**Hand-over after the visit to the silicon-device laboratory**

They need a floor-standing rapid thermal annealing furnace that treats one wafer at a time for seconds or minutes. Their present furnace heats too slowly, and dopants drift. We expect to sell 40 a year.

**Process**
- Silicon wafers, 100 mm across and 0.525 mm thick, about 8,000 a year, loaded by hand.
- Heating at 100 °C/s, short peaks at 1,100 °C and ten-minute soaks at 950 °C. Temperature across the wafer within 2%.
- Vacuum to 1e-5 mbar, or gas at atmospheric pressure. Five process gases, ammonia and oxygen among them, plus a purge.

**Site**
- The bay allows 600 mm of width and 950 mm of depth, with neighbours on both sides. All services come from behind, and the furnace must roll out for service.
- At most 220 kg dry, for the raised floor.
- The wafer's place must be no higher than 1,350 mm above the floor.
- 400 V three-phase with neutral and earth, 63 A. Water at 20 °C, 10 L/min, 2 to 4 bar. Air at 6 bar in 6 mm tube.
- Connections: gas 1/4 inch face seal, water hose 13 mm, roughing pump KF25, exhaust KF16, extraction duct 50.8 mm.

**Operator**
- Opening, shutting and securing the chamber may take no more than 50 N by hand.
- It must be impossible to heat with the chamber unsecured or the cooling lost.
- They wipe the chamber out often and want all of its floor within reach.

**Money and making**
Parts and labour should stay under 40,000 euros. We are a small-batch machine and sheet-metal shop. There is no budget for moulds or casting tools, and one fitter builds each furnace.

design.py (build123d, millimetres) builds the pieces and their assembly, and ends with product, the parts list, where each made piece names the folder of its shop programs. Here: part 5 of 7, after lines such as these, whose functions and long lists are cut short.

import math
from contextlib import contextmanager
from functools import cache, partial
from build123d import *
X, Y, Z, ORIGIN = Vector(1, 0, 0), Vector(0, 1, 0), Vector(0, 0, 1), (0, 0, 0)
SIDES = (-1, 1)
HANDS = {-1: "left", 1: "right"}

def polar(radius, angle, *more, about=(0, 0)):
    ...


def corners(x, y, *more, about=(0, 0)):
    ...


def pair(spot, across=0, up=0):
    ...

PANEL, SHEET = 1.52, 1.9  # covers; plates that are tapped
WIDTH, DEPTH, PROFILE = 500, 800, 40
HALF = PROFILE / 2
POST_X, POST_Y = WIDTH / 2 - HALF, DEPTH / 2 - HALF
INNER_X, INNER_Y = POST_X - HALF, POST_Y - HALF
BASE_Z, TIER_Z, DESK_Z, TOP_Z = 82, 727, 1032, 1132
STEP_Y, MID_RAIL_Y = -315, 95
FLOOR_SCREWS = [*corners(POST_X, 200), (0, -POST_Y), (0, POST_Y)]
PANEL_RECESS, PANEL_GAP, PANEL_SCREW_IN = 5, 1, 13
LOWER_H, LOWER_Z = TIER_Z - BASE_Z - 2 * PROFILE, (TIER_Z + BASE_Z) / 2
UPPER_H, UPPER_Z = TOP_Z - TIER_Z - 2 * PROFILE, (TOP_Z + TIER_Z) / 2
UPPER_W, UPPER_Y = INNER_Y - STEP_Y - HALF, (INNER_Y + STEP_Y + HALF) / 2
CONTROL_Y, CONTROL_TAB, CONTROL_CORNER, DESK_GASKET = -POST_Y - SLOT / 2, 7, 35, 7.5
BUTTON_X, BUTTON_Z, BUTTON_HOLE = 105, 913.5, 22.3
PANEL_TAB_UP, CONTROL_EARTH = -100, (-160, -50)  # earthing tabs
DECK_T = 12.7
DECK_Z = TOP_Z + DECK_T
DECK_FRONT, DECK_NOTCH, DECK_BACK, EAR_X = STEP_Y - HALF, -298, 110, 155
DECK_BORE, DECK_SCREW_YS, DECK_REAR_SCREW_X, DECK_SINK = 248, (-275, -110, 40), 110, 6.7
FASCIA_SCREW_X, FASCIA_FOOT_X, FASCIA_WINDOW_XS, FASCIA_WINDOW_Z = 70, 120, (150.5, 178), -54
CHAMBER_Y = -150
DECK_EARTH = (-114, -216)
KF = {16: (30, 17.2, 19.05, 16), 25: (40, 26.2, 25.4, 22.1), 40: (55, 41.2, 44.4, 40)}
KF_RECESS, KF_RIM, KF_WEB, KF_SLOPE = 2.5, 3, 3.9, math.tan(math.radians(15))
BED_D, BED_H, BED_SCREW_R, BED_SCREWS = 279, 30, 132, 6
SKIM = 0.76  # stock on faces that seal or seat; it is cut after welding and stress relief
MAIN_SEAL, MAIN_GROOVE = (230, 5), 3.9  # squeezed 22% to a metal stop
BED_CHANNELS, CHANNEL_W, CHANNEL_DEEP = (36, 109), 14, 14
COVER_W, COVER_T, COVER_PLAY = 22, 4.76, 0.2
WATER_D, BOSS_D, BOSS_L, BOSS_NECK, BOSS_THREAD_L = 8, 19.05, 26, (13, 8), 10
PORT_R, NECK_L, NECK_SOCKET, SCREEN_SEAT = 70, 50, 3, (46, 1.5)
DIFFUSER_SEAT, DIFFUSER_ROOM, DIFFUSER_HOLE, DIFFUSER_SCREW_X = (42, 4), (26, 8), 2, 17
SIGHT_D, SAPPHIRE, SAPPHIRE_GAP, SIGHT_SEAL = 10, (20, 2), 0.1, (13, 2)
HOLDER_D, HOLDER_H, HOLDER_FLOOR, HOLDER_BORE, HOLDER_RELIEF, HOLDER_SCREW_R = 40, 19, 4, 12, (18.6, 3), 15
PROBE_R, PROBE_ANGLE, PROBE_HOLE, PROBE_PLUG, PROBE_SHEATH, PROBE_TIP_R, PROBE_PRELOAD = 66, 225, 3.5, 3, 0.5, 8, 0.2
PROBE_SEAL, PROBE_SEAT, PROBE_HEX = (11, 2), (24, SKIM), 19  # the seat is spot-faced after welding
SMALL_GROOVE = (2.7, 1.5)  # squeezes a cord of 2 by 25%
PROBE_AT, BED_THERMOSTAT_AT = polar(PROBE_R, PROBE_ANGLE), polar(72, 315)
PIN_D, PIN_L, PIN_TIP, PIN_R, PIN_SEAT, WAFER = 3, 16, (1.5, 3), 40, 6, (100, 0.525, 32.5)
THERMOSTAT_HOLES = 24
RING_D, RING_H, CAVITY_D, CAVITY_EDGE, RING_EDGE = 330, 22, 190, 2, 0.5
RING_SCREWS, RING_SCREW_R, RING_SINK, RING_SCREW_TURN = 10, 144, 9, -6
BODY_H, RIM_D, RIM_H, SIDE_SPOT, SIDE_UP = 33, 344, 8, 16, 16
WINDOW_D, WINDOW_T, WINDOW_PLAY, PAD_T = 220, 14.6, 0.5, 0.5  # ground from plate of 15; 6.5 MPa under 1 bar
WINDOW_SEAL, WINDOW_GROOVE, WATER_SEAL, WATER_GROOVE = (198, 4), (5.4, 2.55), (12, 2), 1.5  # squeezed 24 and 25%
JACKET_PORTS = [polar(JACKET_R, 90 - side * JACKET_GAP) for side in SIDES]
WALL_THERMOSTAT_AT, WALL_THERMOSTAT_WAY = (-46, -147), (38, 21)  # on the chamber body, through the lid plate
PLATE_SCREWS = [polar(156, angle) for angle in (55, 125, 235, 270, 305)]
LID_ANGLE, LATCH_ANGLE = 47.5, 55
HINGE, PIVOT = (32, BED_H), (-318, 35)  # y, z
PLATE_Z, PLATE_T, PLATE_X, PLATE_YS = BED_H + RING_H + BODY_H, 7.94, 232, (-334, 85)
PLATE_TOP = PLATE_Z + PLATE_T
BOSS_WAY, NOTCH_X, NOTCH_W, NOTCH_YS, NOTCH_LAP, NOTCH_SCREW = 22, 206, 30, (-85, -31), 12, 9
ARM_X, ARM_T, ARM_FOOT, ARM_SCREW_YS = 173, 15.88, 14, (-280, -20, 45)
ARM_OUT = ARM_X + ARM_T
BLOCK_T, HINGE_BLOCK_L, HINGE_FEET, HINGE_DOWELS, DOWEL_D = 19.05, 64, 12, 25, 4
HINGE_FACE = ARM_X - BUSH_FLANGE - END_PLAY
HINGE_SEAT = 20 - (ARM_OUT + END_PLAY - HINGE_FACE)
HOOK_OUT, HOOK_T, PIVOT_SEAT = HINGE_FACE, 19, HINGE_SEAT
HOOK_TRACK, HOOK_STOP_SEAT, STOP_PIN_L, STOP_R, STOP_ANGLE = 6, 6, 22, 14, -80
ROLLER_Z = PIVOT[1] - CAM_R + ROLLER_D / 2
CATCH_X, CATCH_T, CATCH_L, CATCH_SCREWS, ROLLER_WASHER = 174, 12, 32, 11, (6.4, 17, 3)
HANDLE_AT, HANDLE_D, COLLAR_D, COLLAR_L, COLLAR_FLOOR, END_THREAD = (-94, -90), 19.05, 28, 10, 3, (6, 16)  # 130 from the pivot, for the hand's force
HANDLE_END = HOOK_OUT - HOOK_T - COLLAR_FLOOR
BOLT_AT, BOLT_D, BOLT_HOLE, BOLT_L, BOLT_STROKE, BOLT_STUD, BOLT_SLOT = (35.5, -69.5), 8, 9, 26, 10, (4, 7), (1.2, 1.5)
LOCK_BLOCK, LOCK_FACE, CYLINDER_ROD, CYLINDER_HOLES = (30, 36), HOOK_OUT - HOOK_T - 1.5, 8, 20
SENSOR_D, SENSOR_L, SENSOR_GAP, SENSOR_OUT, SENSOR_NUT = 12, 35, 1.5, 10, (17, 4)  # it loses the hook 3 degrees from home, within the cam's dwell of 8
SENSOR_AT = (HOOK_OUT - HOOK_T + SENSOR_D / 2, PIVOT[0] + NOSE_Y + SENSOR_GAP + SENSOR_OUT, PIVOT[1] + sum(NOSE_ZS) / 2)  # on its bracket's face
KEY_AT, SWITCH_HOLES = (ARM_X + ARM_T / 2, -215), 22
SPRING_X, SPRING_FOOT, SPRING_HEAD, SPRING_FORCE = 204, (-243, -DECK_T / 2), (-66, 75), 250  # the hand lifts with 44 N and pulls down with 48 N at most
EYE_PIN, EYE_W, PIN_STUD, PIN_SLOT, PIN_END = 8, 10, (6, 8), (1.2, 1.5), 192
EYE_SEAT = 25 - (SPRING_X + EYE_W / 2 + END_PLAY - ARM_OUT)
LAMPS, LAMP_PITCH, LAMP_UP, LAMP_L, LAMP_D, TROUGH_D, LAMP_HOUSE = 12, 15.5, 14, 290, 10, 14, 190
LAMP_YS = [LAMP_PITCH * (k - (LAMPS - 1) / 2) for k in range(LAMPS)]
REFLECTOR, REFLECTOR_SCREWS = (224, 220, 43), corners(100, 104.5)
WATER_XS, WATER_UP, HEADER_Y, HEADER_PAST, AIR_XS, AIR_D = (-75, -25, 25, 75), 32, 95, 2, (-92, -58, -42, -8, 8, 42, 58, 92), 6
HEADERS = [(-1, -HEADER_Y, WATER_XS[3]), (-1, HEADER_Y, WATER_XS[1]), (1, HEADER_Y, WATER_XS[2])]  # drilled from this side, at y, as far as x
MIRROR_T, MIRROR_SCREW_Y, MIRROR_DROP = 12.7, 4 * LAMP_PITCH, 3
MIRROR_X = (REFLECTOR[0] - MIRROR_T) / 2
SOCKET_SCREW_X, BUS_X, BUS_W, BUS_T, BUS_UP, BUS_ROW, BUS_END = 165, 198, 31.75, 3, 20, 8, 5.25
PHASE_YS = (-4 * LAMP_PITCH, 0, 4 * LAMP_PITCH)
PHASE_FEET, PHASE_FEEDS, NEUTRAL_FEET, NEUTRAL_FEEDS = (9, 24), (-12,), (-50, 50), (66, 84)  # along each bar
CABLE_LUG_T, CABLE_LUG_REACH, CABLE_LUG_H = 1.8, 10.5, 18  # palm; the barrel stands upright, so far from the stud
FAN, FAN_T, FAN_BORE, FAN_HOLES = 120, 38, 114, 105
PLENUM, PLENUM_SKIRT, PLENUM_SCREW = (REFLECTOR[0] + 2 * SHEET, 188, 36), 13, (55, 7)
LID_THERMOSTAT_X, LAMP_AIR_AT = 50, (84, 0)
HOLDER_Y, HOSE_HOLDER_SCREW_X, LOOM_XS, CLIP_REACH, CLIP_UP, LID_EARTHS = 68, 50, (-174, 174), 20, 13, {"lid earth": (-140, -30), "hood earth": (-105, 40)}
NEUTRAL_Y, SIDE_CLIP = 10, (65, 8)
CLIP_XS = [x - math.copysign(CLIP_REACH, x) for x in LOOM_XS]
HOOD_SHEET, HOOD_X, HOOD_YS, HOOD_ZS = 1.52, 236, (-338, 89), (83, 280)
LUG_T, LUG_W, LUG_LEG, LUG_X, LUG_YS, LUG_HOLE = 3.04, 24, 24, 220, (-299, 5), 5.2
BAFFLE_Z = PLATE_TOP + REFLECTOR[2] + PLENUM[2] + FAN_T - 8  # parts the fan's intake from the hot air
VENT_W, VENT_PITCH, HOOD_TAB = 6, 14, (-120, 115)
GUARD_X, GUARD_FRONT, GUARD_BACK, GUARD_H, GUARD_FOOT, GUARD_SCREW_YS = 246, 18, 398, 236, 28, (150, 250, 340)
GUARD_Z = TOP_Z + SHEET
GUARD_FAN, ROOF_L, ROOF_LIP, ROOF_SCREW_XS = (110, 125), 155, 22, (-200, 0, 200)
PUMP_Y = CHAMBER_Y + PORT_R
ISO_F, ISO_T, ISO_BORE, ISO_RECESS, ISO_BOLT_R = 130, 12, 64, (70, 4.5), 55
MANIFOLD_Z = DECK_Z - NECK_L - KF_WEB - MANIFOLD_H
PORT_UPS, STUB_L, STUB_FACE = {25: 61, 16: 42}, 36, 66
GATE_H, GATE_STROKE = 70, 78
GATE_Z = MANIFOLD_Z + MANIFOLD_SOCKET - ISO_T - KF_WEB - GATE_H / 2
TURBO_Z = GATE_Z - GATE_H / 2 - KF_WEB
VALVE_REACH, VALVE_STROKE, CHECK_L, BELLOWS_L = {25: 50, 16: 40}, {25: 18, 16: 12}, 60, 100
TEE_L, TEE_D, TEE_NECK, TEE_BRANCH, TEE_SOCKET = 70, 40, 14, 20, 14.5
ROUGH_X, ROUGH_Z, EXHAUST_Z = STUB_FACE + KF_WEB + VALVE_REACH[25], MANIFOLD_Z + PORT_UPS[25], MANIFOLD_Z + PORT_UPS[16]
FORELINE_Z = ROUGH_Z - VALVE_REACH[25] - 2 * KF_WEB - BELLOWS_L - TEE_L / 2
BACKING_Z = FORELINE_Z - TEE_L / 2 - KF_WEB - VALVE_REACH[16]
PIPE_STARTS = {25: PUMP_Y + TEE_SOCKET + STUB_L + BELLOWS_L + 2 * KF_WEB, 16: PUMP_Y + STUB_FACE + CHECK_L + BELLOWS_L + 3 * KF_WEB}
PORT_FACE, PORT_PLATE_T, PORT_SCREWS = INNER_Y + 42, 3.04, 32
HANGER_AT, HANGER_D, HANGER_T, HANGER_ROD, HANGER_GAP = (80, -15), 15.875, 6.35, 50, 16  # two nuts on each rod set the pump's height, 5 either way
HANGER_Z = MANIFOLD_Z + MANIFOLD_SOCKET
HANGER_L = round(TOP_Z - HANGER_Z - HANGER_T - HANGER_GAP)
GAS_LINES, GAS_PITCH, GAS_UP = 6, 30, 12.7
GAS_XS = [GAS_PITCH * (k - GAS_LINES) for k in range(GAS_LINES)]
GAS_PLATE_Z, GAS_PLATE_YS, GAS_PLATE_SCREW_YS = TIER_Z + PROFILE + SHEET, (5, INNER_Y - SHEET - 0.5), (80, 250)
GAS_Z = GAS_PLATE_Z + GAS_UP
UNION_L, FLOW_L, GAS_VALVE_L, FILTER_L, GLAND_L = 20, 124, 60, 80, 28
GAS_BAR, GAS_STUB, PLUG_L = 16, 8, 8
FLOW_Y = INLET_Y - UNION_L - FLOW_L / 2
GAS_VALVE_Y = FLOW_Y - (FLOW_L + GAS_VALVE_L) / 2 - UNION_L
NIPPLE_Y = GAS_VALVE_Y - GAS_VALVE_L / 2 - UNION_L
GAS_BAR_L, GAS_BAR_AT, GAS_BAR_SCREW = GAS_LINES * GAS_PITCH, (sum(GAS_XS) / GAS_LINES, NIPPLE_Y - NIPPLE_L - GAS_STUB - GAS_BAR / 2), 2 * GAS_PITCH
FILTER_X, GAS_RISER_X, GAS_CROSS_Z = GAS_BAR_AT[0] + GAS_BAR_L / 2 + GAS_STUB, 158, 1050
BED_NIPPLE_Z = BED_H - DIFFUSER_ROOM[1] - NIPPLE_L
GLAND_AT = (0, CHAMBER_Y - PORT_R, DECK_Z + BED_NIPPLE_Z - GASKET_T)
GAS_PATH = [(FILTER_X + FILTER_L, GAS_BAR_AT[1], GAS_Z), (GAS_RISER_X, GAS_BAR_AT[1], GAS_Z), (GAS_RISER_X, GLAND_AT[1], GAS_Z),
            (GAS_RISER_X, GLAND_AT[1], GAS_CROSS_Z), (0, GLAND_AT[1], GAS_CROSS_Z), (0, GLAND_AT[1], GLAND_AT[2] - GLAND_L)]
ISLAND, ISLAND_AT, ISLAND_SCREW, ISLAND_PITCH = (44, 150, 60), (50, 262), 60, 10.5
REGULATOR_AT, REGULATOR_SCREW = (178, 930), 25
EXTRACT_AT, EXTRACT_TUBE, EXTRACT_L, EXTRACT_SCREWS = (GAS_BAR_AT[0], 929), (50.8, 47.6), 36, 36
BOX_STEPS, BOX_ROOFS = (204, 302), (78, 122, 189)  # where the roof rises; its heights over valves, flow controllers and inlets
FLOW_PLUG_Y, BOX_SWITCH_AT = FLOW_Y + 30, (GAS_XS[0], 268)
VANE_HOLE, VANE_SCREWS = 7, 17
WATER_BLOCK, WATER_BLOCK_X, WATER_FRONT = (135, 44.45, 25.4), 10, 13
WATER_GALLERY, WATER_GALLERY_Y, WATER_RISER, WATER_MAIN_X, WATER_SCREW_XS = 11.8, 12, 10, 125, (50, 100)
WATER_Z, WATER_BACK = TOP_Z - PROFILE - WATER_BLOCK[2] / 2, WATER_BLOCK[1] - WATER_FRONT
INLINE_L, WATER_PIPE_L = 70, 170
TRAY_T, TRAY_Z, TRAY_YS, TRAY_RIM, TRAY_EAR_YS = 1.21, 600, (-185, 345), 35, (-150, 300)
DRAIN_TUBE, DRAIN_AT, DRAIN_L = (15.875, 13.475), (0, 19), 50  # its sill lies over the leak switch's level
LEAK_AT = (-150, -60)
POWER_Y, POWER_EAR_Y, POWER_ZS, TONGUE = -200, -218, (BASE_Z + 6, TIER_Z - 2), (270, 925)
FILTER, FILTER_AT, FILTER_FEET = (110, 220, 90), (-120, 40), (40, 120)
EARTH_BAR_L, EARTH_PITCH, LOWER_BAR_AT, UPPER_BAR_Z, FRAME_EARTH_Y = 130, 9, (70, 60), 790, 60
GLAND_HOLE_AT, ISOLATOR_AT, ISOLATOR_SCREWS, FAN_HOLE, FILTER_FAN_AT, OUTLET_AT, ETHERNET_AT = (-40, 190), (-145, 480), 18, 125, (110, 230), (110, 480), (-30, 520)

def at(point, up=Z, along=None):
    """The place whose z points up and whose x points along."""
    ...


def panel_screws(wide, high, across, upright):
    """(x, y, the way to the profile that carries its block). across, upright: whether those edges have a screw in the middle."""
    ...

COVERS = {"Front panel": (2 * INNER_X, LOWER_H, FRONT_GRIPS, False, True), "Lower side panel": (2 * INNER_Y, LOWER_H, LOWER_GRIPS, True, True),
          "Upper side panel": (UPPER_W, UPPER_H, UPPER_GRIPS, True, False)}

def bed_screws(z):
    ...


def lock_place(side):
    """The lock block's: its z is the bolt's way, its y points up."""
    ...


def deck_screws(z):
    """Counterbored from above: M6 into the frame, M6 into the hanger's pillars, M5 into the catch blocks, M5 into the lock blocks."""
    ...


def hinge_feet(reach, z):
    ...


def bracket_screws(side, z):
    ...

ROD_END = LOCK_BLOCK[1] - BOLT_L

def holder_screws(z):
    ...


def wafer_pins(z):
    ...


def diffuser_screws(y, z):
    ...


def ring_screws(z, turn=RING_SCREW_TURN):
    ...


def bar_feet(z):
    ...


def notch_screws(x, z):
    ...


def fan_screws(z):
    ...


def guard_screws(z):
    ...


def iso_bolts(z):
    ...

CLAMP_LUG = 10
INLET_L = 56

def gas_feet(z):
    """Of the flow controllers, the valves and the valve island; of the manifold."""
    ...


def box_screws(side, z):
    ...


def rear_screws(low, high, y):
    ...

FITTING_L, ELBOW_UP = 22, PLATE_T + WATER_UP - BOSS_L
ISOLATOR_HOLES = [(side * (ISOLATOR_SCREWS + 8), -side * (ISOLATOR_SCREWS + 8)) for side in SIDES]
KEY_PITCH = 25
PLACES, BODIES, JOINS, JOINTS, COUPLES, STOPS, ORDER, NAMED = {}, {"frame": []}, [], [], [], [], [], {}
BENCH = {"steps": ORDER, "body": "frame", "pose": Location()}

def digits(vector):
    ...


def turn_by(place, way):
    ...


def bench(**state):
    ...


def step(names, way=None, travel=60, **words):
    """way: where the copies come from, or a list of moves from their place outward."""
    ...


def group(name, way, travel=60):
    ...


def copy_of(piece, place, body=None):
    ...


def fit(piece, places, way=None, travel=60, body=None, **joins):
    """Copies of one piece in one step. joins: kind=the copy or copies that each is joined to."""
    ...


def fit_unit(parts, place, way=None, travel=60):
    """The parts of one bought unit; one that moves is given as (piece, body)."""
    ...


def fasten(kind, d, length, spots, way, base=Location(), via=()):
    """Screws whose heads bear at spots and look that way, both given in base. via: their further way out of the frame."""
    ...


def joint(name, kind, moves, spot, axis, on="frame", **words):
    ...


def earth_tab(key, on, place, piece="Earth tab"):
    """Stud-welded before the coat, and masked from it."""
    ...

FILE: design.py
def cover_places():
    """(name, piece, its outer face, the profiles toward -x, +x, -y and +y of that face)."""
    yield "front panel", "Front panel", at((0, PANEL_RECESS - DEPTH / 2, LOWER_Z), -Y), ["Lower post-1", "Lower post-3"]
    for k, i in enumerate(SIDES, 1):
        x = i * (WIDTH / 2 - PANEL_RECESS)
        yield (f"lower {HANDS[i]} panel", "Lower side panel", at((x, 0, LOWER_Z), X * i, Y * i),
               [f"Lower post-{2 * k - 1}", f"Lower post-{2 * k}"][::i] + [f"Base side rail-{k}", f"Lower side rail-{k}"])
        yield (f"upper {HANDS[i]} panel", "Upper side panel", at((x, UPPER_Y, UPPER_Z), X * i, Y * i),
               [f"Step post-{k}", f"Rear post-{k}"][::i] + [f"Upper side rail-{k}", f"Top side rail-{k}"])


def build_covers():
    for name, piece, face, profiles in cover_places():
        wide, high, grips, *middles = COVERS[piece]
        screws, out = panel_screws(wide, high, *middles), turn_by(face, Z)
        for toward, bar in zip((-X, X, -Y, Y), profiles):
            fit("Panel block", [face * at((x, y, -PANEL), Z, way) for x, y, way in screws if way == toward], turn_by(face, -toward), 10, snap=bar)
        with group(name, out):
            panel = fit(piece, face)
            earth_tab(name, panel, face * at((0, PANEL_TAB_UP, -PANEL), -Z, Y if "upper" in name else -Y))
            fit("Recessed grip", [face * Pos(i * grips[0], grips[1]) for i in SIDES], out, 25, snap=panel)
        fasten("Panel", 5, 12, [(x, y, 0) for x, y, _ in screws], Z, face)


ON_DECK = Pos(0, 0, DECK_Z)
LID_OPEN = ON_DECK * Pos(0, *HINGE) * Rot(-LID_ANGLE, 0, 0) * Pos(0, -HINGE[0], -HINGE[1])
LAMP_HOUSE_AT = LID_OPEN * Pos(0, CHAMBER_Y, PLATE_TOP)
BED_AT = ON_DECK * Pos(0, CHAMBER_Y)


def thermostat(key, place):
    _, body = fit_unit(["Thermostat bracket", "Thermostat body"], place, turn_by(place, Z), 20)
    fasten("Cap", 3, 6, [(i * THERMOSTAT_HOLES / 2, 0, 1) for i in SIDES], Z, place)
    NAMED[key] = body, BENCH["pose"] * place


def terminal_screw(key, on, place):
    """For one ring terminal."""
    fit("Earth washer", place, turn_by(place, Z), 10)
    fasten("Button", 5, 8, (0, 0, 1), Z, place)
    NAMED[key] = on, BENCH["pose"] * place


def upright_lug(key, place):
    """The lug lies on the bar, the washer on the lug."""
    NAMED[key] = fit("Cable lug", place, Z, 10), BENCH["pose"] * place * Pos(0, CABLE_LUG_REACH, CABLE_LUG_H)
    fit("Earth washer", place * Pos(0, 0, CABLE_LUG_T), Z, 20)
    fasten("Button", 5, 10, (0, 0, CABLE_LUG_T + 1), Z, place)


def fan(name, place, on, kind="Fan"):
    frame, _ = fit_unit([f"{kind} frame", (f"{kind} rotor", name)], place, turn_by(place, Z))
    joint(name, "hinge", name, (place * Pos(0, 0, 15)).position, turn_by(place, Z), on)
    NAMED[name] = frame, BENCH["pose"] * place


def build_bedplate():
    """TIG-welded, leak-tested and stress-relieved; only then are its faces, groove and seats cut."""
    bed = fit("Bedplate", Pos())
    for piece, radius in zip(("Inner water cover", "Outer water cover"), BED_CHANNELS):
        lid = fit(piece, Pos(), -Z, weld=bed)
        fit("Water boss", [at((i * radius, 0, 0), -Z) for i in SIDES], -Z, weld=lid)
    fit("Pump neck", Pos(0, PORT_R, -NECK_L), -Z, weld=bed)
    NAMED["bed nipple"] = fit("Gas nipple", Pos(0, -PORT_R, BED_NIPPLE_Z), -Z, weld=bed)
    fit("Sight seal", Pos(0, 0, SAPPHIRE[1] + 0.375 * SIGHT_SEAL[1]), -Z)
    fit("Sapphire window", Pos(), -Z)
    fit("Pyrometer holder", at(ORIGIN, -Z, -X), -Z)
    fasten("Cap", 3, 25, holder_screws(-HOLDER_H), -Z)
    thermostat("bed thermostat", at((*BED_THERMOSTAT_AT, 0), -Z))
    fit("Feedthrough seal", Pos(*PROBE_AT, PROBE_SEAT[1] + SMALL_GROOVE[1] / 2), -Z)
    fit("Thermocouple feedthrough", Pos(*PROBE_AT, PROBE_SEAT[1]), -Z)
    inner, outer = BED_CHANNELS
    water_fitting("bed link out", at((-outer, 0, -BOSS_L), -Z))
    water_fitting("bed link in", at((inner, 0, -BOSS_L), -Z))
    water_fitting("bed in", at((outer, 0, -BOSS_L), -Z, Y), elbow=True)
    water_fitting("bed out", at((-inner, 0, -BOSS_L), -Z, Vector(polar(1, 135))), elbow=True)
    fit("Pyrometer", at((0, 0, -HOLDER_H), -Z), -Z)


def hook_sensor(side):
    x, y, z = SENSOR_AT
    face, inner = at((side * x, y - SENSOR_OUT, z), Y), SENSOR_OUT + SHEET
    fit("Sensor bracket", Pos(side * x, y, -DECK_T), -Z)
    fasten("Button", 4, 8, bracket_screws(side, -DECK_T - SHEET), -Z)
    NAMED[f"{HANDS[side]} hook"] = fit("Hook sensor", face, Y, 15), BENCH["pose"] * face * Pos(0, 0, SENSOR_L)
    fit("Hook sensor nut", face * Pos(0, 0, inner), Y, SENSOR_L - inner)
    fit("Hook sensor nut", face * Pos(0, 0, SENSOR_OUT - SENSOR_NUT[1]), -Y, SENSOR_OUT)


def build_deck():
    frame, _, catches, locks = deck_screws(-DECK_SINK)
    with bench(pose=ON_DECK):
        with group("deck", Z, 150):
            deck = fit("Deck", Pos())
            with bench(pose=BED_AT):
                with group("bedplate", Z, 120):
                    build_bedplate()
                fasten("Cap", 6, 25, bed_screws(-DECK_T), -Z)
            for k, side in enumerate(SIDES):
                out, hand = X * side, HANDS[side]
                fit("Hinge shim", Pos(side * (HINGE_FACE - BLOCK_T / 2), HINGE[0]), Z)
                fit("Hinge block", at((side * HINGE_FACE, *HINGE), Z, out), Z)
                fasten("Cap", 6, 25, hinge_feet(HINGE_FEET, -DECK_T)[2 * k:2 * k + 2], -Z)
                with group(f"{hand} catch", -Z):
                    fit("Catch block", at((side * CATCH_X, PIVOT[0], ROLLER_Z), Z, out))
                    fit("Catch roller", at((side * CATCH_X, PIVOT[0], ROLLER_Z), -out), -out)
                    fit("Roller washer", at((side * (CATCH_X + CATCH_T), PIVOT[0], ROLLER_Z), out), out)
                    fit("Nut M6", at((side * (CATCH_X + CATCH_T + ROLLER_WASHER[2]), PIVOT[0], ROLLER_Z), out), out)
                fasten("Cap", 5, 16, catches[2 * k:2 * k + 2], Z)
                hook_sensor(side)
                with group(f"{hand} lock", -Z):
                    place = lock_place(side)
                    cylinder, _ = fit_unit(["Lock cylinder body", ("Lock cylinder rod", f"{hand} bolt")], place)
                    fit("Lock bolt", place * Pos(0, 0, ROD_END), out, body=f"{hand} bolt")
                    fit("Lock block", place, out)
                    fasten("Cap", 3, 50, corners(CYLINDER_HOLES / 2, CYLINDER_HOLES / 2, -44), -Z, place)
                    for port, z in (("draw", -8), ("throw", -34)):
                        air_elbow(f"{hand} lock {port}", place * at((0, -14.5, z), -Y, X * side))
                fasten("Cap", 5, 16, locks[2 * k:2 * k + 2], Z)
                joint(f"{hand} lock", "slide", f"{hand} bolt", (place * Pos(0, 0, 28)).position, out, range=[0, BOLT_STROKE])
                NAMED[f"{hand} lock"] = cylinder, ON_DECK * place
            fit("Hinge dowel", [Pos(spot) for spot in hinge_feet(HINGE_DOWELS, -12)], -Z, 25, press=deck)
            fit("Lid switch", Pos(*KEY_AT, -DECK_T), -Z)
            fasten("Cap", 4, 12, [(KEY_AT[0] + i * 8, KEY_AT[1] + SWITCH_HOLES, -DECK_T - 4) for i in SIDES], -Z)
            terminal_screw("deck earth", deck, at((*DECK_EARTH, -DECK_T), -Z))
        fasten("Cap", 6, 16, frame, Z)
        fasten("Button", 4, 10, [(i * FASCIA_SCREW_X, DECK_NOTCH - SHEET, -DECK_T / 2) for i in SIDES], -Y)


def build_fascia():
    with group("fascia", Z, 160):
        fascia = fit("Fascia", Pos(0, DECK_NOTCH, DECK_Z))
        earth_tab("fascia", fascia, at((-115, DECK_NOTCH, DESK_Z + 25), Y, -Z))
    fasten("Button", 5, 12, [(i * FASCIA_FOOT_X, SHEET - INNER_Y, DESK_Z - HALF) for i in SIDES], Y, via=[Y * 70, X * 500])


def build_upper_chamber():
    """Both rings are welded, leak-tested and stress-relieved before their faces, pocket and grooves are cut."""
    body = fit("Chamber body", Pos())
    lid = fit("Chamber water cover", Pos(0, 0, BODY_H - COVER_T), Z, weld=body)
    fit("Water boss", [Pos(*port, BODY_H) for port in JACKET_PORTS], Z, weld=lid)
    gland = (WINDOW_GROOVE[1] + PAD_T) / 2
    fit("Window seal", Pos(0, 0, PAD_T + WINDOW_T + gland), -Z)
    with group("window", -Z):
        fit("Window rim", Pos(0, 0, PAD_T), Z, weld=fit("Quartz window", Pos(0, 0, PAD_T)))
    fit("Window pad", Pos(), -Z)
    fit("Window seal", Pos(0, 0, PAD_T - gland), -Z)
    fit("Water seal", [Pos(*port, WATER_GROOVE / 2) for port in JACKET_PORTS], -Z)
    with group("chamber flange", -Z):
        lower = fit("Chamber flange", Pos(0, 0, -RING_H))
        fit("Flange water cover", Pos(0, 0, SKIM - COVER_T), Z, weld=lower)
    fasten("Cap", 6, 20, ring_screws(RING_SINK - RING_H), -Z)


def build_lamp_house():
    wide, long, high = REFLECTOR
    ends, top = [Rot(0, 0, 180), Rot(0, 0, 0)], BUS_UP + BUS_T
    for spot in bar_feet(0):
        fit("Bar insulator", Pos(spot), Z)
    for key, piece, place, lamps, feeds in [*[(f"L{k}", "Phase bar", Pos(-BUS_X, y, BUS_UP) * ends[0], LAMPS // 3, PHASE_FEEDS) for k, y in enumerate(PHASE_YS, 1)],
                                           ("N", "Neutral bar", Pos(BUS_X, 0, BUS_UP), LAMPS, NEUTRAL_FEEDS)]:
        with group(f"bar {key}", Z):
            bar = fit(piece, place)
            fit("Clinch nut M3", [place * at((-BUS_ROW, LAMP_PITCH * (k - (lamps - 1) / 2), 0), -Z) for k in range(lamps)], -Z, press=bar)
            for k, y in enumerate(feeds, 1):
                fit("Clinch nut M5", place * at((BUS_ROW, y, 0), -Z), -Z, press=bar)
                if key == "N":
                    terminal_screw(f"bar N{k}", bar, place * Pos(BUS_ROW, y, BUS_T))
                else:
                    upright_lug(f"bar {key}", place * Pos(BUS_ROW, y, BUS_T))
    fasten("Button", 4, 10, bar_feet(top), Z)
    contacts = [[fit_unit(["Lamp socket", "Lamp contact"], Pos(0, y) * end, Z)[1] for end in ends] for y in LAMP_YS]
    fasten("Cap", 3, 10, [(i * SOCKET_SCREW_X, y, 4) for i in SIDES for y in LAMP_YS], Z)
    fasten("Cap", 3, 6, [(i * (BUS_X - BUS_ROW), y, top + 1) for i in SIDES for y in LAMP_YS], Z)
    for y, both in zip(LAMP_YS, contacts):
        axis, caps = at((0, y, LAMP_UP), X), [copy_of("Lamp cap", Pos(0, y) * end) for end in ends]
        step([copy_of("Lamp tube", axis), copy_of("Lamp filament", axis), *caps], Z, 30)
        JOINS.extend([cap, contact, "snap"] for cap, contact in zip(caps, both))
    with group("reflector", Z):
        fit("Reflector", Pos())
        for side, y, _ in HEADERS:
            fit("Screw plug", at((side * wide / 2, y, WATER_UP), X * side), X * side)
        fit("Screw plug", [at((x, long / 2, WATER_UP), Y) for x in WATER_XS[1:3]], Y)
        water_fitting("reflector out", at((WATER_XS[0], long / 2, WATER_UP), Y))
        water_fitting("reflector in", at((WATER_XS[3], long / 2, WATER_UP), Y))
        thermostat("lid thermostat", at((LID_THERMOSTAT_X, -long / 2, 22), -Y))
    fasten("Cap", 5, 50, [(*spot, high) for spot in REFLECTOR_SCREWS], Z)
    with group("air plenum", Z):
        plenum = fit("Air plenum", Pos(0, 0, high))
        fit("Clinch nut M5", at((wide / 2, SIDE_CLIP[0], high + SIDE_CLIP[1]), -X), -X, 20, press=plenum)
    for side in SIDES:
        fasten("Button", 4, 10, [(side * PLENUM[0] / 2, j * PLENUM_SCREW[0], high - PLENUM_SCREW[1]) for j in SIDES], X * side)
    clip = at((PLENUM[0] / 2, SIDE_CLIP[0], high + SIDE_CLIP[1]), X, -Z)
    fit("Cable clip", clip, X, 10)
    fasten("Button", 5, 8, (0, 0, 2), Z, clip)
    roof = high + PLENUM[2]
    air_switch("lamp air", at((*LAMP_AIR_AT, roof), Z, Y))
    fan("lamp fan", Pos(0, 0, roof), "lid", "Lamp fan")
    fit("Fan guard", Pos(0, 0, roof + FAN_T), Z)
    fasten("Cap", 4, 45, fan_screws(roof + FAN_T + 2), Z)


def build_arms():
    for side in SIDES:
        out, hand = X * side, HANDS[side].title()
        with group(f"{HANDS[side]} arm", out):
            bar = fit(f"{hand} arm", Pos(side * ARM_X, 0))
            fit("Hinge bush", at((side * ARM_X, *HINGE), out), -out, press=bar)
            fit("Hook bush", at((side * ARM_X, *PIVOT), out), -out, press=bar)
            fit("Stop pin", at((side * ARM_OUT, *polar(STOP_R, STOP_ANGLE, about=PIVOT)), -out), -out, press=bar)
        spot = (CHAMBER_Y, BED_H + RING_H + SIDE_UP)
        fasten("Cap", 6, 20, [(side * (ARM_X + ARM_T / 2), y, PLATE_TOP) for y in ARM_SCREW_YS], Z)
        fasten("Button", 6, 30, (side * ARM_OUT, *spot), out)
        if side < 0:
            with bench(body="latch"), group("handle", X, 40):
                fit("Handle bar", at((-HANDLE_END, PIVOT[0] + HANDLE_AT[0], PIVOT[1] + HANDLE_AT[1]), X))
                for i in SIDES:
                    pivot = Pos(i * HOOK_OUT, *PIVOT)
                    fit("Handle collar", pivot * at((-i * HOOK_T, *HANDLE_AT), X * -i), X * i)
                    fit(f"{HANDS[i].title()} hook", pivot, X * i)
                    fasten("Cap", 6, 25, (-i * 9, *HANDLE_AT), X * i, pivot)
    for side in SIDES:
        fit("Pivot screw", at((side * (HOOK_OUT - PIVOT_SEAT), *PIVOT), X * side), X * side, body="latch")
    fit("Lid switch key", Pos(*KEY_AT, ARM_FOOT), -Z)
    fasten("Button", 4, 10, [(KEY_AT[0], KEY_AT[1] + y, ARM_FOOT - 2) for y in (10, 22)], -Z)


def build_lid():
    with bench(pose=LID_OPEN, body="lid"):
        with group("lid", turn_by(LID_OPEN.inverse(), Z), 200):
            with bench(pose=LID_OPEN * Pos(0, CHAMBER_Y, BED_H + RING_H)):
                build_upper_chamber()
                for side in SIDES:
                    fit("Arm spacer", at((side * (RING_D / 2 - 1), 0, SIDE_UP), X * side), X * side)
            with group("lid plate", Z):
                fit("Lid plate", Pos(0, 0, PLATE_Z))
                for side in SIDES:
                    fit("Notch cover", Pos(side * NOTCH_X, 0, PLATE_TOP), Z)
                    fasten("Cap", 3, 8, notch_screws(side * NOTCH_X, PLATE_TOP + HOOD_SHEET), Z)
                fit("End mirror", [Pos(i * MIRROR_X, CHAMBER_Y, PLATE_TOP) for i in SIDES], Z)
                fasten("Cap", 3, 8, corners(MIRROR_X, MIRROR_SCREW_Y, PLATE_Z + 3.5, about=(0, CHAMBER_Y)), -Z)
            fasten("Cap", 6, 16, [(x, y + CHAMBER_Y, PLATE_TOP) for x, y in PLATE_SCREWS], Z)
            thermostat("wall thermostat", Pos(0, CHAMBER_Y, PLATE_Z) * Pos(*WALL_THERMOSTAT_AT))
            build_arms()
            for key, (x, y) in zip(("chamber out", "chamber in"), JACKET_PORTS):
                water_fitting(key, at((x, y + CHAMBER_Y, PLATE_Z + BOSS_L), Z, Y), elbow=True)
            fit("Hose holder", Pos(0, HOLDER_Y, PLATE_TOP), Z)
            fasten("Cap", 5, 50, [(i * HOSE_HOLDER_SCREW_X, HOLDER_Y, PLATE_TOP + WATER_UP + 11) for i in SIDES], Z)
            for piece, side, x in zip(("Loom clip", "Cable clip"), SIDES, CLIP_XS):
                fit(piece, at((x, HOLDER_Y, PLATE_TOP), Z, X * -side), Z)
                fasten("Button", 5, 10, (x, HOLDER_Y, PLATE_TOP + 2), Z)
            fit("Neutral clip", at((0, NEUTRAL_Y + CLIP_REACH, PLATE_TOP), Z, Y), Z)
            fasten("Button", 5, 10, (0, NEUTRAL_Y + CLIP_REACH, PLATE_TOP + 2), Z)
            for key, spot in LID_EARTHS.items():
                terminal_screw(key, "Lid plate-1", Pos(*spot, PLATE_TOP))
            with bench(pose=LAMP_HOUSE_AT):
                build_lamp_house()
        joint("lid", "hinge", "lid", (0, *HINGE), X, range=[0, LID_ANGLE], after={"latch": LATCH_ANGLE}, holds_by=["Gas spring tube-1", "Gas spring rod-1"])
        joint("latch", "hinge", "latch", (0, *PIVOT), -X, "lid", range=[0, LATCH_ANGLE], holds_by="hand")
    for side in SIDES:
        out, hand = X * side, HANDS[side]
        fit("Hinge screw", ON_DECK * at((side * (HINGE_FACE - HINGE_SEAT), *HINGE), out), out)
        fit("Spring spacer", LID_OPEN * at((side * ARM_OUT, *SPRING_HEAD), out), out, body="lid")
        foot, head = spring_ends(side)
        way = (head - foot).normalized()
        step([copy_of("Gas spring tube", at(head, -way), f"{hand} spring tube"), *[copy_of(piece, at(foot, way), f"{hand} spring rod") for piece in ("Gas spring rod", "Gas spring eye")]],
             out, 80, turn={"at": digits(head), "axis": [1, 0, 0], "angle": -5})
        fit("Eye screw", LID_OPEN * at((side * (ARM_OUT - EYE_SEAT), *SPRING_HEAD), out), out, body="lid")
        fit("Spring pin", ON_DECK * at((side * PIN_END, *SPRING_FOOT), out), out, 80)
        joint(f"{hand} spring swing", "hinge", f"{hand} spring rod", foot, X)
        joint(f"{hand} spring stroke", "slide", f"{hand} spring tube", (foot + head) / 2, -way, f"{hand} spring rod")


def spring_ends(side):
    return (ON_DECK * Pos(side * SPRING_X, *SPRING_FOOT)).position, (LID_OPEN * Pos(side * SPRING_X, *SPRING_HEAD)).position

def build_hood():
    with bench(pose=LID_OPEN, body="lid"):
        with group("hood", Z, 220):
            hood = fit("Hood", Pos())
            earth_tab("hood", hood, at((HOOD_TAB[0], HOOD_YS[1] - HOOD_SHEET, HOOD_TAB[1]), -Y, Z), "Hood earth tab")
            baffle = None
            for side in SIDES:
                with group(f"{HANDS[side]} hood side", X * side):
                    wall = fit("Hood side", at((side * (HOOD_X - HOOD_SHEET / 2) - HOOD_SHEET / 2, 0, 0), X), weld=hood)
                    fit("Hood lug", [at((side * LUG_X, y, PLATE_TOP), Z, X * side) for y in LUG_YS], X * -side, weld=wall)
                baffle = baffle or fit("Hood baffle", Pos(0, 0, BAFFLE_Z), X, 500)
                JOINS.append([baffle, wall, "weld"])
            for k, side in enumerate(SIDES, 1):
                fit("Side edge trim", Pos(side * (HOOD_X - HOOD_SHEET / 2), sum(HOOD_YS) / 2, HOOD_ZS[0]), -Z, glue=f"Hood side-{k}")
            fit("Front edge trim", at((0, HOOD_YS[0] + HOOD_SHEET / 2, HOOD_ZS[0]), Z, Y), -Z, glue=hood)
        fasten("Button", 4, 12, [(i * LUG_X, y, PLATE_Z) for i in SIDES for y in LUG_YS], -Z)


def build_rear_cover():
    with group("rear cover", Z):
        sheet = fit("Rear cover", Pos(0, 0, TOP_Z))
        earth_tab("rear cover", sheet, at((190, 375, GUARD_Z), Z, -Y))


def build_guard():
    with bench(pose=Pos(0, 0, GUARD_Z)):
        with group("guard", [Z * 12, Y * 450]):
            guard = fit("Guard", Pos())
            earth_tab("guard", guard, at((205, GUARD_BACK - SHEET, 90), -Y, -Z))
            for side in SIDES:
                place = at((side * GUARD_FAN[0], GUARD_BACK - SHEET, GUARD_FAN[1]), -Y)
                fan(f"{HANDS[side]} exhaust fan", place, "frame")
                fit("Fan guard", place * Pos(0, 0, FAN_T), -Y)
                fit("Fan guard", place * Pos(0, 0, -SHEET - 2), Y)
                fasten("Cap", 4, 50, fan_screws(-SHEET - 2), -Z, place)
                fit("Nut M4", [place * Pos(spot) for spot in fan_screws(FAN_T + 2)], -Y)
        fasten("Button", 5, 14, guard_screws(SHEET), Z)


def build_guard_roof():
    with bench(pose=Pos(0, 0, GUARD_Z)):
        with group("guard roof", Z):
            roof = fit("Guard roof", Pos(0, GUARD_BACK - SHEET, GUARD_H))
            earth_tab("guard roof", roof, at((205, GUARD_BACK - 35, GUARD_H - SHEET), -Z, -Y))
        fasten("Button", 4, 6, [(x, GUARD_BACK, GUARD_H - 14) for x in ROOF_SCREW_XS], Y)


def load_chamber():
    with bench(pose=BED_AT * Pos(0, 0, BED_H)):
        fit("Main seal", Pos(0, 0, MAIN_SEAL[1] / 2 - MAIN_GROOVE), Z, 10, snap="Bedplate-1")
        fit("Gas diffuser", Pos(0, -PORT_R, -DIFFUSER_SEAT[1]), Z, 10)
        fit("Vented screw", [Pos(spot) for spot in diffuser_screws(-PORT_R, 0)], Z, 12)
        fit_unit(["Thermocouple plug", "Thermocouple"], Location((*PROBE_AT, PROBE_SEAT[1] - BED_H), (0, 0, PROBE_ANGLE)), Z, BED_H)
        fit("Pump screen", Pos(0, PORT_R, -SCREEN_SEAT[1]), Z, 10, rests="Bedplate-1")
        pins = fit("Wafer pin", [Pos(spot) for spot in wafer_pins(-PIN_SEAT)], Z, 10, rests="Bedplate-1")
        fit("Wafer", Pos(0, 0, PIN_L - PIN_SEAT), Z, 10, rests=pins)


NECK_JOINT = Pos(0, PUMP_Y, DECK_Z - NECK_L - KF_WEB / 2)


def water_fitting(key, place, elbow=False):
    """Notes the place of its mouth."""
    name = fit("Water elbow" if elbow else "Water fitting", place, turn_by(place, Z), 12)
    NAMED[key] = name, BENCH["pose"] * place * (at((FITTING_L, 0, ELBOW_UP), X) if elbow else Pos(0, 0, FITTING_L))


def air_elbow(key, place):
    NAMED[key] = fit("Air elbow", place, turn_by(place, Z), 8), BENCH["pose"] * place * at((14, 0, 7.5), X)


def air_switch(key, place):
    NAMED[key] = fit("Air flow switch", place, turn_by(place, Z), 12), BENCH["pose"] * place * Pos(0, 0, 16)
    fasten("Cap", 3, 6, [(i * VANE_SCREWS, 0, 2) for i in SIDES], Z, place)


def kf_ring(size, middle):
    fit_unit([f"Centering ring DN{size}", f"Centering seal DN{size}"], middle, turn_by(middle, Z), 6)


def kf_clamp(size, middle, held, via=None):
    """via: gives a half's further way out of the frame, from the side that it lies on."""
    halves = [(half, via(turn_by(half, X)) if via else []) for half in (middle, middle * Rot(0, 0, 180))]
    for half, moves in halves:
        fit(f"Clamp half KF{size}", half, [turn_by(half, X) * (KF[size][0] / 2 + 2), *moves], clamp=held)
    for half, moves in halves:
        fasten("Cap", 5, 20, (10, KF[size][0] / 2 + CLAMP_LUG, 0), X, half, moves)


@contextmanager
def kf_joint(size, first, face, way, across, via=None):
    """Lays the ring on a flange's face that looks that way, gives the place of the next flange, and clamps both once that is fitted."""
    middle, held = at(Vector(face) + way * KF_WEB / 2, way, across), [first]
    kf_ring(size, middle)
    yield middle * Pos(0, 0, KF_WEB / 2), held
    kf_clamp(size, middle, held, via)


def iso_ring(z):
    fit_unit([f"Centering {part} DN63" for part in ("ring", "seal", "collar")], Pos(0, PUMP_Y, z), -Z, 6)


def angle_valve(name, size, place, way):
    moving = f"{name.lower()} valve poppet"
    body, *_ = fit_unit([f"{name} valve body", f"{name} valve actuator", (f"{name} valve poppet", moving)], place, way, 10)
    joint(f"{name.lower()} valve", "slide", moving, (place * Pos(0, 0, VALVE_REACH[size] / 2)).position, turn_by(place, Z), range=[0, VALVE_STROKE[size]])
    air_elbow(f"{name.lower()} valve", place * at((0, 0, VALVE_REACH[size] / 2 + 42), Z, turn_by(place.inverse(), Y)))
    return body


def build_pump_stack():
    """Built and leak-tested aside; it waits in the frame on a jack until the deck is on."""
    axis = Pos(0, PUMP_Y)
    with group("pump stack", [Y * 20, Z * 500]):
        body = fit("Manifold body", axis * Pos(0, 0, MANIFOLD_Z))
        kf_ring(40, NECK_JOINT)
        faces = {(size, side): Vector(0, PUMP_Y, MANIFOLD_Z + PORT_UPS[size]) + way * (side * STUB_FACE) for size, way in ((25, X), (16, Y)) for side in SIDES}
        stubs = {(size, side): fit(f"KF{size} stub", at(faces[size, side], way * -side), way * side, weld=body) for size, way in ((25, X), (16, Y)) for side in SIDES}
        fit("Hanger plate", axis * Pos(0, 0, HANGER_Z), -Z)
        fit("Manifold flange", axis * Pos(0, 0, HANGER_Z - ISO_T), -Z, weld=body)
        iso_ring(HANGER_Z - ISO_T - KF_WEB / 2)
        fit_unit(["Gate valve body", "Gate valve actuator", ("Gate valve gate", "gate")], axis * Pos(0, 0, GATE_Z), -Z)
        fasten("Cap", 8, 35, iso_bolts(HANGER_Z + HANGER_T), Z, axis)
        for key, y in (("gate open", 150), ("gate shut", 235)):
            air_elbow(key, at((28, PUMP_Y + y, GATE_Z), X, Z))
        for size, piece, way, across in ((25, "Wide range gauge", -X, Y), (16, "Capacitance gauge", -Y, X)):
            with kf_joint(size, stubs[size, -1], faces[size, -1], way, across) as (place, held):
                held.append(fit(piece, place, way))
        with kf_joint(16, stubs[16, 1], faces[16, 1], Y, X) as (place, held):
            held.append(fit_unit(["Check valve body", ("Check valve poppet", "check valve poppet")], place, Y)[0])
        joint("check valve", "slide", "check valve poppet", (place * Pos(0, 0, 31)).position, Y, range=[0, 6], holds_by="load")
        iso_ring(TURBO_Z + KF_WEB / 2)
        fit_unit(["Turbo pump case", "Turbo pump foot", ("Turbo pump rotor", "turbo rotor")], axis * Pos(0, 0, TURBO_Z), -Z)
        for angle in range(45, 360, 90):
            fit("Claw clamp", axis * Rot(0, 0, angle) * Pos(ISO_BOLT_R, 0, TURBO_Z), [-Z * 5, Vector(polar(60, angle))])
        fasten("Cap", 8, 35, iso_bolts(TURBO_Z - 20), -Z, axis)
        build_bypass(stubs[25, 1], faces[25, 1])
        for size, hose, first, x, z in ((25, "Bellows hose", NAMED["foreline"], ROUGH_X, FORELINE_Z), (16, "Exhaust bellows", "Check valve body-1", 0, EXHAUST_Z)):
            with kf_joint(size, first, (x, PIPE_STARTS[size] - BELLOWS_L - 2 * KF_WEB, z), Y, -X) as (place, held):
                held.append(fit(hose, place, Y, 10))
    joint("gate valve", "slide", "gate", (0, PUMP_Y, GATE_Z), Y, range=[0, GATE_STROKE])
    joint("turbo pump", "hinge", "turbo rotor", (0, PUMP_Y, TURBO_Z - 110), Z)


def hang_pump_stack():
    """It is clamped to the neck first, and only then taken on the hangers' nuts, so that nothing strains the neck."""
    kf_clamp(40, NECK_JOINT, ["Pump neck-1", "Manifold body-1"], lambda out: [out * 16, -Z * 40, Y * 100, out * 300])
    for side in SIDES:
        x, y, foot, top = side * HANGER_AT[0], HANGER_AT[1], TOP_Z - HANGER_L, HANGER_Z + HANGER_T
        fit("Hanger pillar", Pos(x, y, foot), [Y * 30, -Z * 45, X * side * 300])
        fasten("Cap", 6, 20, (x, y, DECK_Z - DECK_SINK), Z)
        fit("Washer M6", Pos(x, y, top), Y, 30)
        fit("Nut M6", Pos(x, y, top + 1.6), Y, 30)
        fit("Hanger rod", Pos(x, y, foot + 14), -Z, 52)
        fit("Washer M6", at((x, y, HANGER_Z), -Z), -Z, 20)
        fit("Nut M6", at((x, y, HANGER_Z - 1.6), -Z), -Z, 20)


def build_bypass(stub, face):
    """From the turbo pump's outlet up to the manifold; the bellows, which goes in before the roughing valve, takes up what the sizes stray."""
    def line(z):
        return ROUGH_X, PUMP_Y, z

    with kf_joint(16, "Turbo pump foot-1", (ROUGH_X - VALVE_REACH[16] - KF_WEB, PUMP_Y, BACKING_Z), X, Y) as (_, lower), \
            kf_joint(25, stub, face, X, (Y + Z).normalized()) as (_, upper), group("bypass", X):
        lower.append(angle_valve("Backing", 16, at(line(BACKING_Z), -Z, -X), None))
        with kf_joint(16, lower[1], line(BACKING_Z + VALVE_REACH[16]), Z, X) as (place, held), group("foreline tee", Z):
            held.append(tee := fit("Foreline tee", place))
            NAMED["foreline"] = fit("KF25 stub", at((ROUGH_X, PUMP_Y + TEE_SOCKET + STUB_L, FORELINE_Z), -Y), Y, weld=tee)
        with kf_joint(25, tee, line(FORELINE_Z + TEE_L / 2), Z, Y) as (place, held):
            held.append(hose := fit("Bellows hose", place, Z))
        with kf_joint(25, hose, line(ROUGH_Z - VALVE_REACH[25] - KF_WEB), Z, X) as (_, held):
            held.append(angle_valve("Roughing", 25, at(line(ROUGH_Z), Z, -X), Z))
        upper.append(held[1])


def build_rear_pipes():
    """A bellows parts each pipe from the pump stack."""
    for name, size, bellows, x, z, via in (("Foreline", 25, "Bellows hose-2", ROUGH_X, FORELINE_Z, lambda out: [out * 20, Z * 70, X * 300]),
                                           ("Exhaust", 16, "Exhaust bellows-1", 0, EXHAUST_Z, None)):
        with kf_joint(size, bellows, (x, PIPE_STARTS[size] - KF_WEB, z), Y, -X, via) as (place, held), group(f"{name.lower()} pipe", Y, 320):
            pipe = fit(f"{name} pipe", place * Pos(0, 0, STUB_L))
            held.append(fit(f"KF{size} stub", place, -Y, weld=pipe))
            fit(f"{name} plate", at((x, INNER_Y, z), Y), Y, weld=pipe)
            NAMED[f"{name.lower()} port"] = fit(f"KF{size} stub", at((x, PORT_FACE, z), -Y), Y, weld=pipe)
        fasten("Button", 4, 8, [(x + i * PORT_SCREWS, INNER_Y + PORT_PLATE_T, z) for i in SIDES], Y)


def build_service_panel():
    with group("service panel", -Y, 40):
        panel = fit("Service panel", Pos(0, INNER_Y))
        earth_tab("service panel", panel, at((185, INNER_Y - SHEET, 1030), -Y, Z))
        fit("Air regulator", at((REGULATOR_AT[0], INNER_Y - SHEET, REGULATOR_AT[1]), -Y), -Y)
        fasten("Button", 4, 8, [(x, INNER_Y, z) for x, z in pair(REGULATOR_AT, 0, REGULATOR_SCREW)], Y)
        with group("extraction port", Y):
            place = at((EXTRACT_AT[0], INNER_Y, EXTRACT_AT[1]), Y)
            fit("Extraction spigot", place * Pos(0, 0, PORT_PLATE_T), Y, weld=fit("Extraction plate", place))
        fasten("Button", 4, 8, [(i * EXTRACT_SCREWS, 0, PORT_PLATE_T) for i in SIDES], Z, place)
    fasten("Button", 5, 12, rear_screws(TIER_Z, TOP_Z, INNER_Y - SHEET)[::2], -Y, via=[-Y * 60, Z * 400])


def gas_row(y, way=Y):
    return [at((x, y, GAS_Z), way) for x in GAS_XS]


def face_seals(y, before, parts, length):
    """On each of the six beads at y: a union with its two gaskets, and the next unit of the line."""
    first = fit("Gas gasket", gas_row(y), Y, 5)
    fit("Gas union", gas_row(y + UNION_L / 2), Y, 20)
    second = fit("Gas gasket", gas_row(y + UNION_L, -Y), Y, 20)
    units = [fit_unit(unit, place, Y, 20)[0] for unit, place in zip(parts, gas_row(y + UNION_L + length / 2))]
    JOINS.extend([*both, "clamp"] for both in zip(first + second, before + units))
    return units


def build_gas_panel():
    with group("gas panel", [-Y * 56, Z * 420]):
        bar = fit("Gas manifold", Pos(*GAS_BAR_AT, GAS_Z))
        nipples = fit("Gas nipple", [at((x, NIPPLE_Y, GAS_Z), -Y) for x in GAS_XS], Y, weld=bar)
        fit("Manifold plug", at((FILTER_X - GAS_BAR_L - 2 * GAS_STUB - PLUG_L, GAS_BAR_AT[1], GAS_Z), X), -X, weld=bar)
        line = fit("Gas line", Pos(GAS_PATH[0]), X, weld=fit("Gas filter", at((FILTER_X, GAS_BAR_AT[1], GAS_Z), X), X, weld=bar))
        with group("gland and nut", Z):
            fit("Gas gland", at(GLAND_AT, -Z), weld=line)
            fit("Gas gland nut", at(GLAND_AT, -Z), -Z)
        valves = face_seals(NIPPLE_Y, nipples, [["Gas valve body", "Gas valve actuator"]] * GAS_LINES, GAS_VALVE_L)
        meters = face_seals(GAS_VALVE_Y + GAS_VALVE_L / 2, valves, [["Needle valve"]] + [["Flow controller block", "Flow controller case"]] * (GAS_LINES - 1), FLOW_L)
        face_seals(FLOW_Y + FLOW_L / 2, meters, [["Gas inlet"]] * GAS_LINES, INLET_L)
        fit("Gas plate", Pos(0, 0, GAS_PLATE_Z), -Z)
        fit("Valve island", Pos(*ISLAND_AT, GAS_PLATE_Z), Z)
        tie_mounts("Gas plate")
        for length, spots in zip((8, 6), gas_feet(GAS_PLATE_Z - SHEET)):
            fasten("Button", 4, length, spots, -Z)
    fit("Gas inlet nut", gas_row(INNER_Y), Y, 40)
    fasten("Button", 5, 12, [(i * POST_X, y, GAS_PLATE_Z) for i in SIDES for y in GAS_PLATE_SCREW_YS], Z)
    fit("Gas gasket", Pos(GLAND_AT), Z, 20, clamp="Gas gland-1")


def build_gas_box():
    """Shut after the leak test. Its switch reads the box against the cabinet, and so also notices a missing cover."""
    plate = Pos(0, 0, GAS_PLATE_Z)
    fit("Gas box wall", plate, Z, 150)
    fasten("Button", 4, 6, box_screws(1, PANEL), Z, plate)
    with group("gas box cover", [Z * 8, -X * 280]):
        fit("Gas box side", plate, -X, weld=fit("Gas box roof", plate))
        air_switch("extraction", plate * at((*BOX_SWITCH_AT, BOX_ROOFS[1]), Z, Y))
        tie_mounts("Gas box side")
    fasten("Button", 4, 6, box_screws(-1, PANEL), Z, plate, [Z * 5, -X * 100])


def build_water():
    """In at the right, through bedplate, chamber and reflector side by side, and out at the left."""
    fasten("Button", 5, 12, rear_screws(TIER_Z, TOP_Z, INNER_Y - SHEET)[1::2], -Y)
    for side, key, unit in ((1, "feed", "Water valve"), (-1, "return", "Flow switch")):
        place = at((0, MID_RAIL_Y, WATER_Z), Z * side, X * side)
        main = at((side * WATER_MAIN_X, MID_RAIL_Y + WATER_BACK, WATER_Z), Y)
        with group(f"{key} manifold", -Z, 10):
            fit("Water manifold", place)
            fit("Gallery plug", place * at((WATER_BLOCK_X + WATER_BLOCK[0], WATER_GALLERY_Y, 0), X), X * side)
            for branch, x in (("chamber", WATER_XS[2]), ("reflector", WATER_XS[3])):
                water_fitting(f"{branch} {key}", place * at((x, WATER_BACK, 0), Y))
            water_fitting(f"bed {key}", place * at((WATER_MAIN_X, -WATER_FRONT, 0), -Y))
            fit(unit, main, Y)
        fasten("Cap", 5, 35, [(side * x, MID_RAIL_Y, WATER_Z - WATER_BLOCK[2] / 2) for x in WATER_SCREW_XS], -Z)
        fit("Water pipe", main * Pos(0, 0, INLINE_L), Y, 200)
        fit("Hose barb", main * Pos(0, 0, INLINE_L + WATER_PIPE_L), Y)
    for piece, side, x in zip(("Loom clip", "Cable clip"), SIDES, CLIP_XS):
        place = at((x, MID_RAIL_Y, TOP_Z - PROFILE), -Z, X * -side)
        fit(piece, place, -Z, 10)
        fasten("Button", 5, 12, (0, 0, 2), Z, place, [-Z * 30, X * side * 300])


def build_drip_tray():
    with group("drip tray", [-Y * 50, Z * 200]):
        tray = fit("Drip tray", Pos(0, 0, TRAY_Z))
        fit("Tray front", at((0, TRAY_YS[0], TRAY_Z), -Y), -Y, weld=tray)
        back = fit("Tray back", at((0, TRAY_YS[1] + TRAY_T, TRAY_Z), -Y), Y, weld=tray)
        fit("Drain pipe", at((DRAIN_AT[0], TRAY_YS[1] + TRAY_T, TRAY_Z + DRAIN_AT[1]), Y), Y, weld=back)
        fit("Leak switch", Pos(*LEAK_AT, TRAY_Z + TRAY_T), Z, glue=tray)
        tie_mounts("Drip tray")
    for side in SIDES:
        fasten("Button", 5, 12, [(side * (INNER_X - TRAY_T), y, TIER_Z - HALF) for y in TRAY_EAR_YS], X * -side)


def on_plate(x, z, out=0):
    return at((x, POWER_Y - out, z), -Y)


def on_rear(spot, out=0):
    return at((spot[0], INNER_Y + out, spot[1]), Y)


def build_buttons():
    reset, stop, twin = (at((k * BUTTON_X, CONTROL_Y, BUTTON_Z), -Y) for k in (-1, 0, 1))
    fit("Stop button collar", stop, -Y)
    fit_unit(["Emergency stop body", ("Emergency stop head", "emergency stop")], stop, -Y)
    fit_unit(["Reset button body", ("Reset button cap", "reset button")], reset, -Y)
    start_key, stop_key = twin * Pos(0, KEY_PITCH / 2), twin * Pos(0, -KEY_PITCH / 2)
    step([copy_of("Twin button body", twin), copy_of("Start key", start_key, "start button"), copy_of("Stop key", stop_key, "stop button")], -Y)
    behind = at((0, 0, -PANEL), -Z)
    fit("Emergency stop contacts", stop * behind, Y)
    fit("Contact block", [reset * behind, twin * behind], Y)
    for name, place, travel in (("emergency stop", stop, 5), ("reset button", reset, 4), ("start button", start_key, 4), ("stop button", stop_key, 4)):
        joint(name, "slide", name, (place * Pos(0, 0, 7)).position, Y, range=[0, travel])


def earth_bar(place):
    fit("Earth bar", place, turn_by(place, Z), 20)
    fasten("Button", 4, 8, [(i * (EARTH_BAR_L / 2 - 6), 0, 4) for i in SIDES], Z, place)


def build_floor():
    tie_mounts("Lower side rail")
    place = at((INNER_X, FRAME_EARTH_Y, BASE_Z + HALF), -X)
    NAMED["frame earth"] = fit("Earth plate", place, -X, 10), place * Pos(0, 0, 2)
    fasten("Button", 5, 12, (0, 0, 2), Z, place)
    fit("Floor", Pos(0, 0, BASE_Z - SHEET), -Z, 5)
    fasten("Button", 5, 12, [(*spot, BASE_Z - SHEET) for spot in FLOOR_SCREWS], -Z)
    fit("Mains filter", Pos(*FILTER_AT, BASE_Z), Z)
    fasten("Button", 4, 6, corners(*FILTER_FEET, BASE_Z + 2, about=FILTER_AT), Z)
    earth_bar(Pos(*LOWER_BAR_AT, BASE_Z))
    tie_mounts("Floor")


def build_supply_panel():
    inside = at((0, 0, -SHEET), -Z)
    with group("supply panel", -Y, 50):
        panel = fit("Supply panel", Pos(0, INNER_Y))
        earth_tab("supply panel", panel, at((15, INNER_Y - SHEET, 260), -Y, -Z))
        fit("Cable gland body", on_rear(GLAND_HOLE_AT), Y)
        fit("Cable gland locknut", on_rear(GLAND_HOLE_AT) * inside, -Y)
        fit("Ethernet socket", on_rear(ETHERNET_AT), Y)
        fit("Ethernet socket nut", on_rear(ETHERNET_AT) * inside, -Y)
        fit("Filter fan", on_rear(FILTER_FAN_AT), Y, 70, snap=panel)
        fit("Outlet filter", on_rear(OUTLET_AT), Y, snap=panel)
        switch = on_rear(ISOLATOR_AT)
        fit("Isolator body", switch, -Y)
        fit("Isolator plate", switch, Y)
        fasten("Button", 4, 12, [(*hole, 4) for hole in ISOLATOR_HOLES], Z, switch)
        fit("Isolator knob", switch, Y, body="isolator knob")
        joint("isolator", "hinge", "isolator knob", switch.position, Y, range=[0, 90], holds_by=["Isolator body-1", "Isolator knob-1"])
    fasten("Button", 5, 12, rear_screws(BASE_Z, TIER_Z, INNER_Y - SHEET), -Y, via=[-Y * 80, Z * 700])
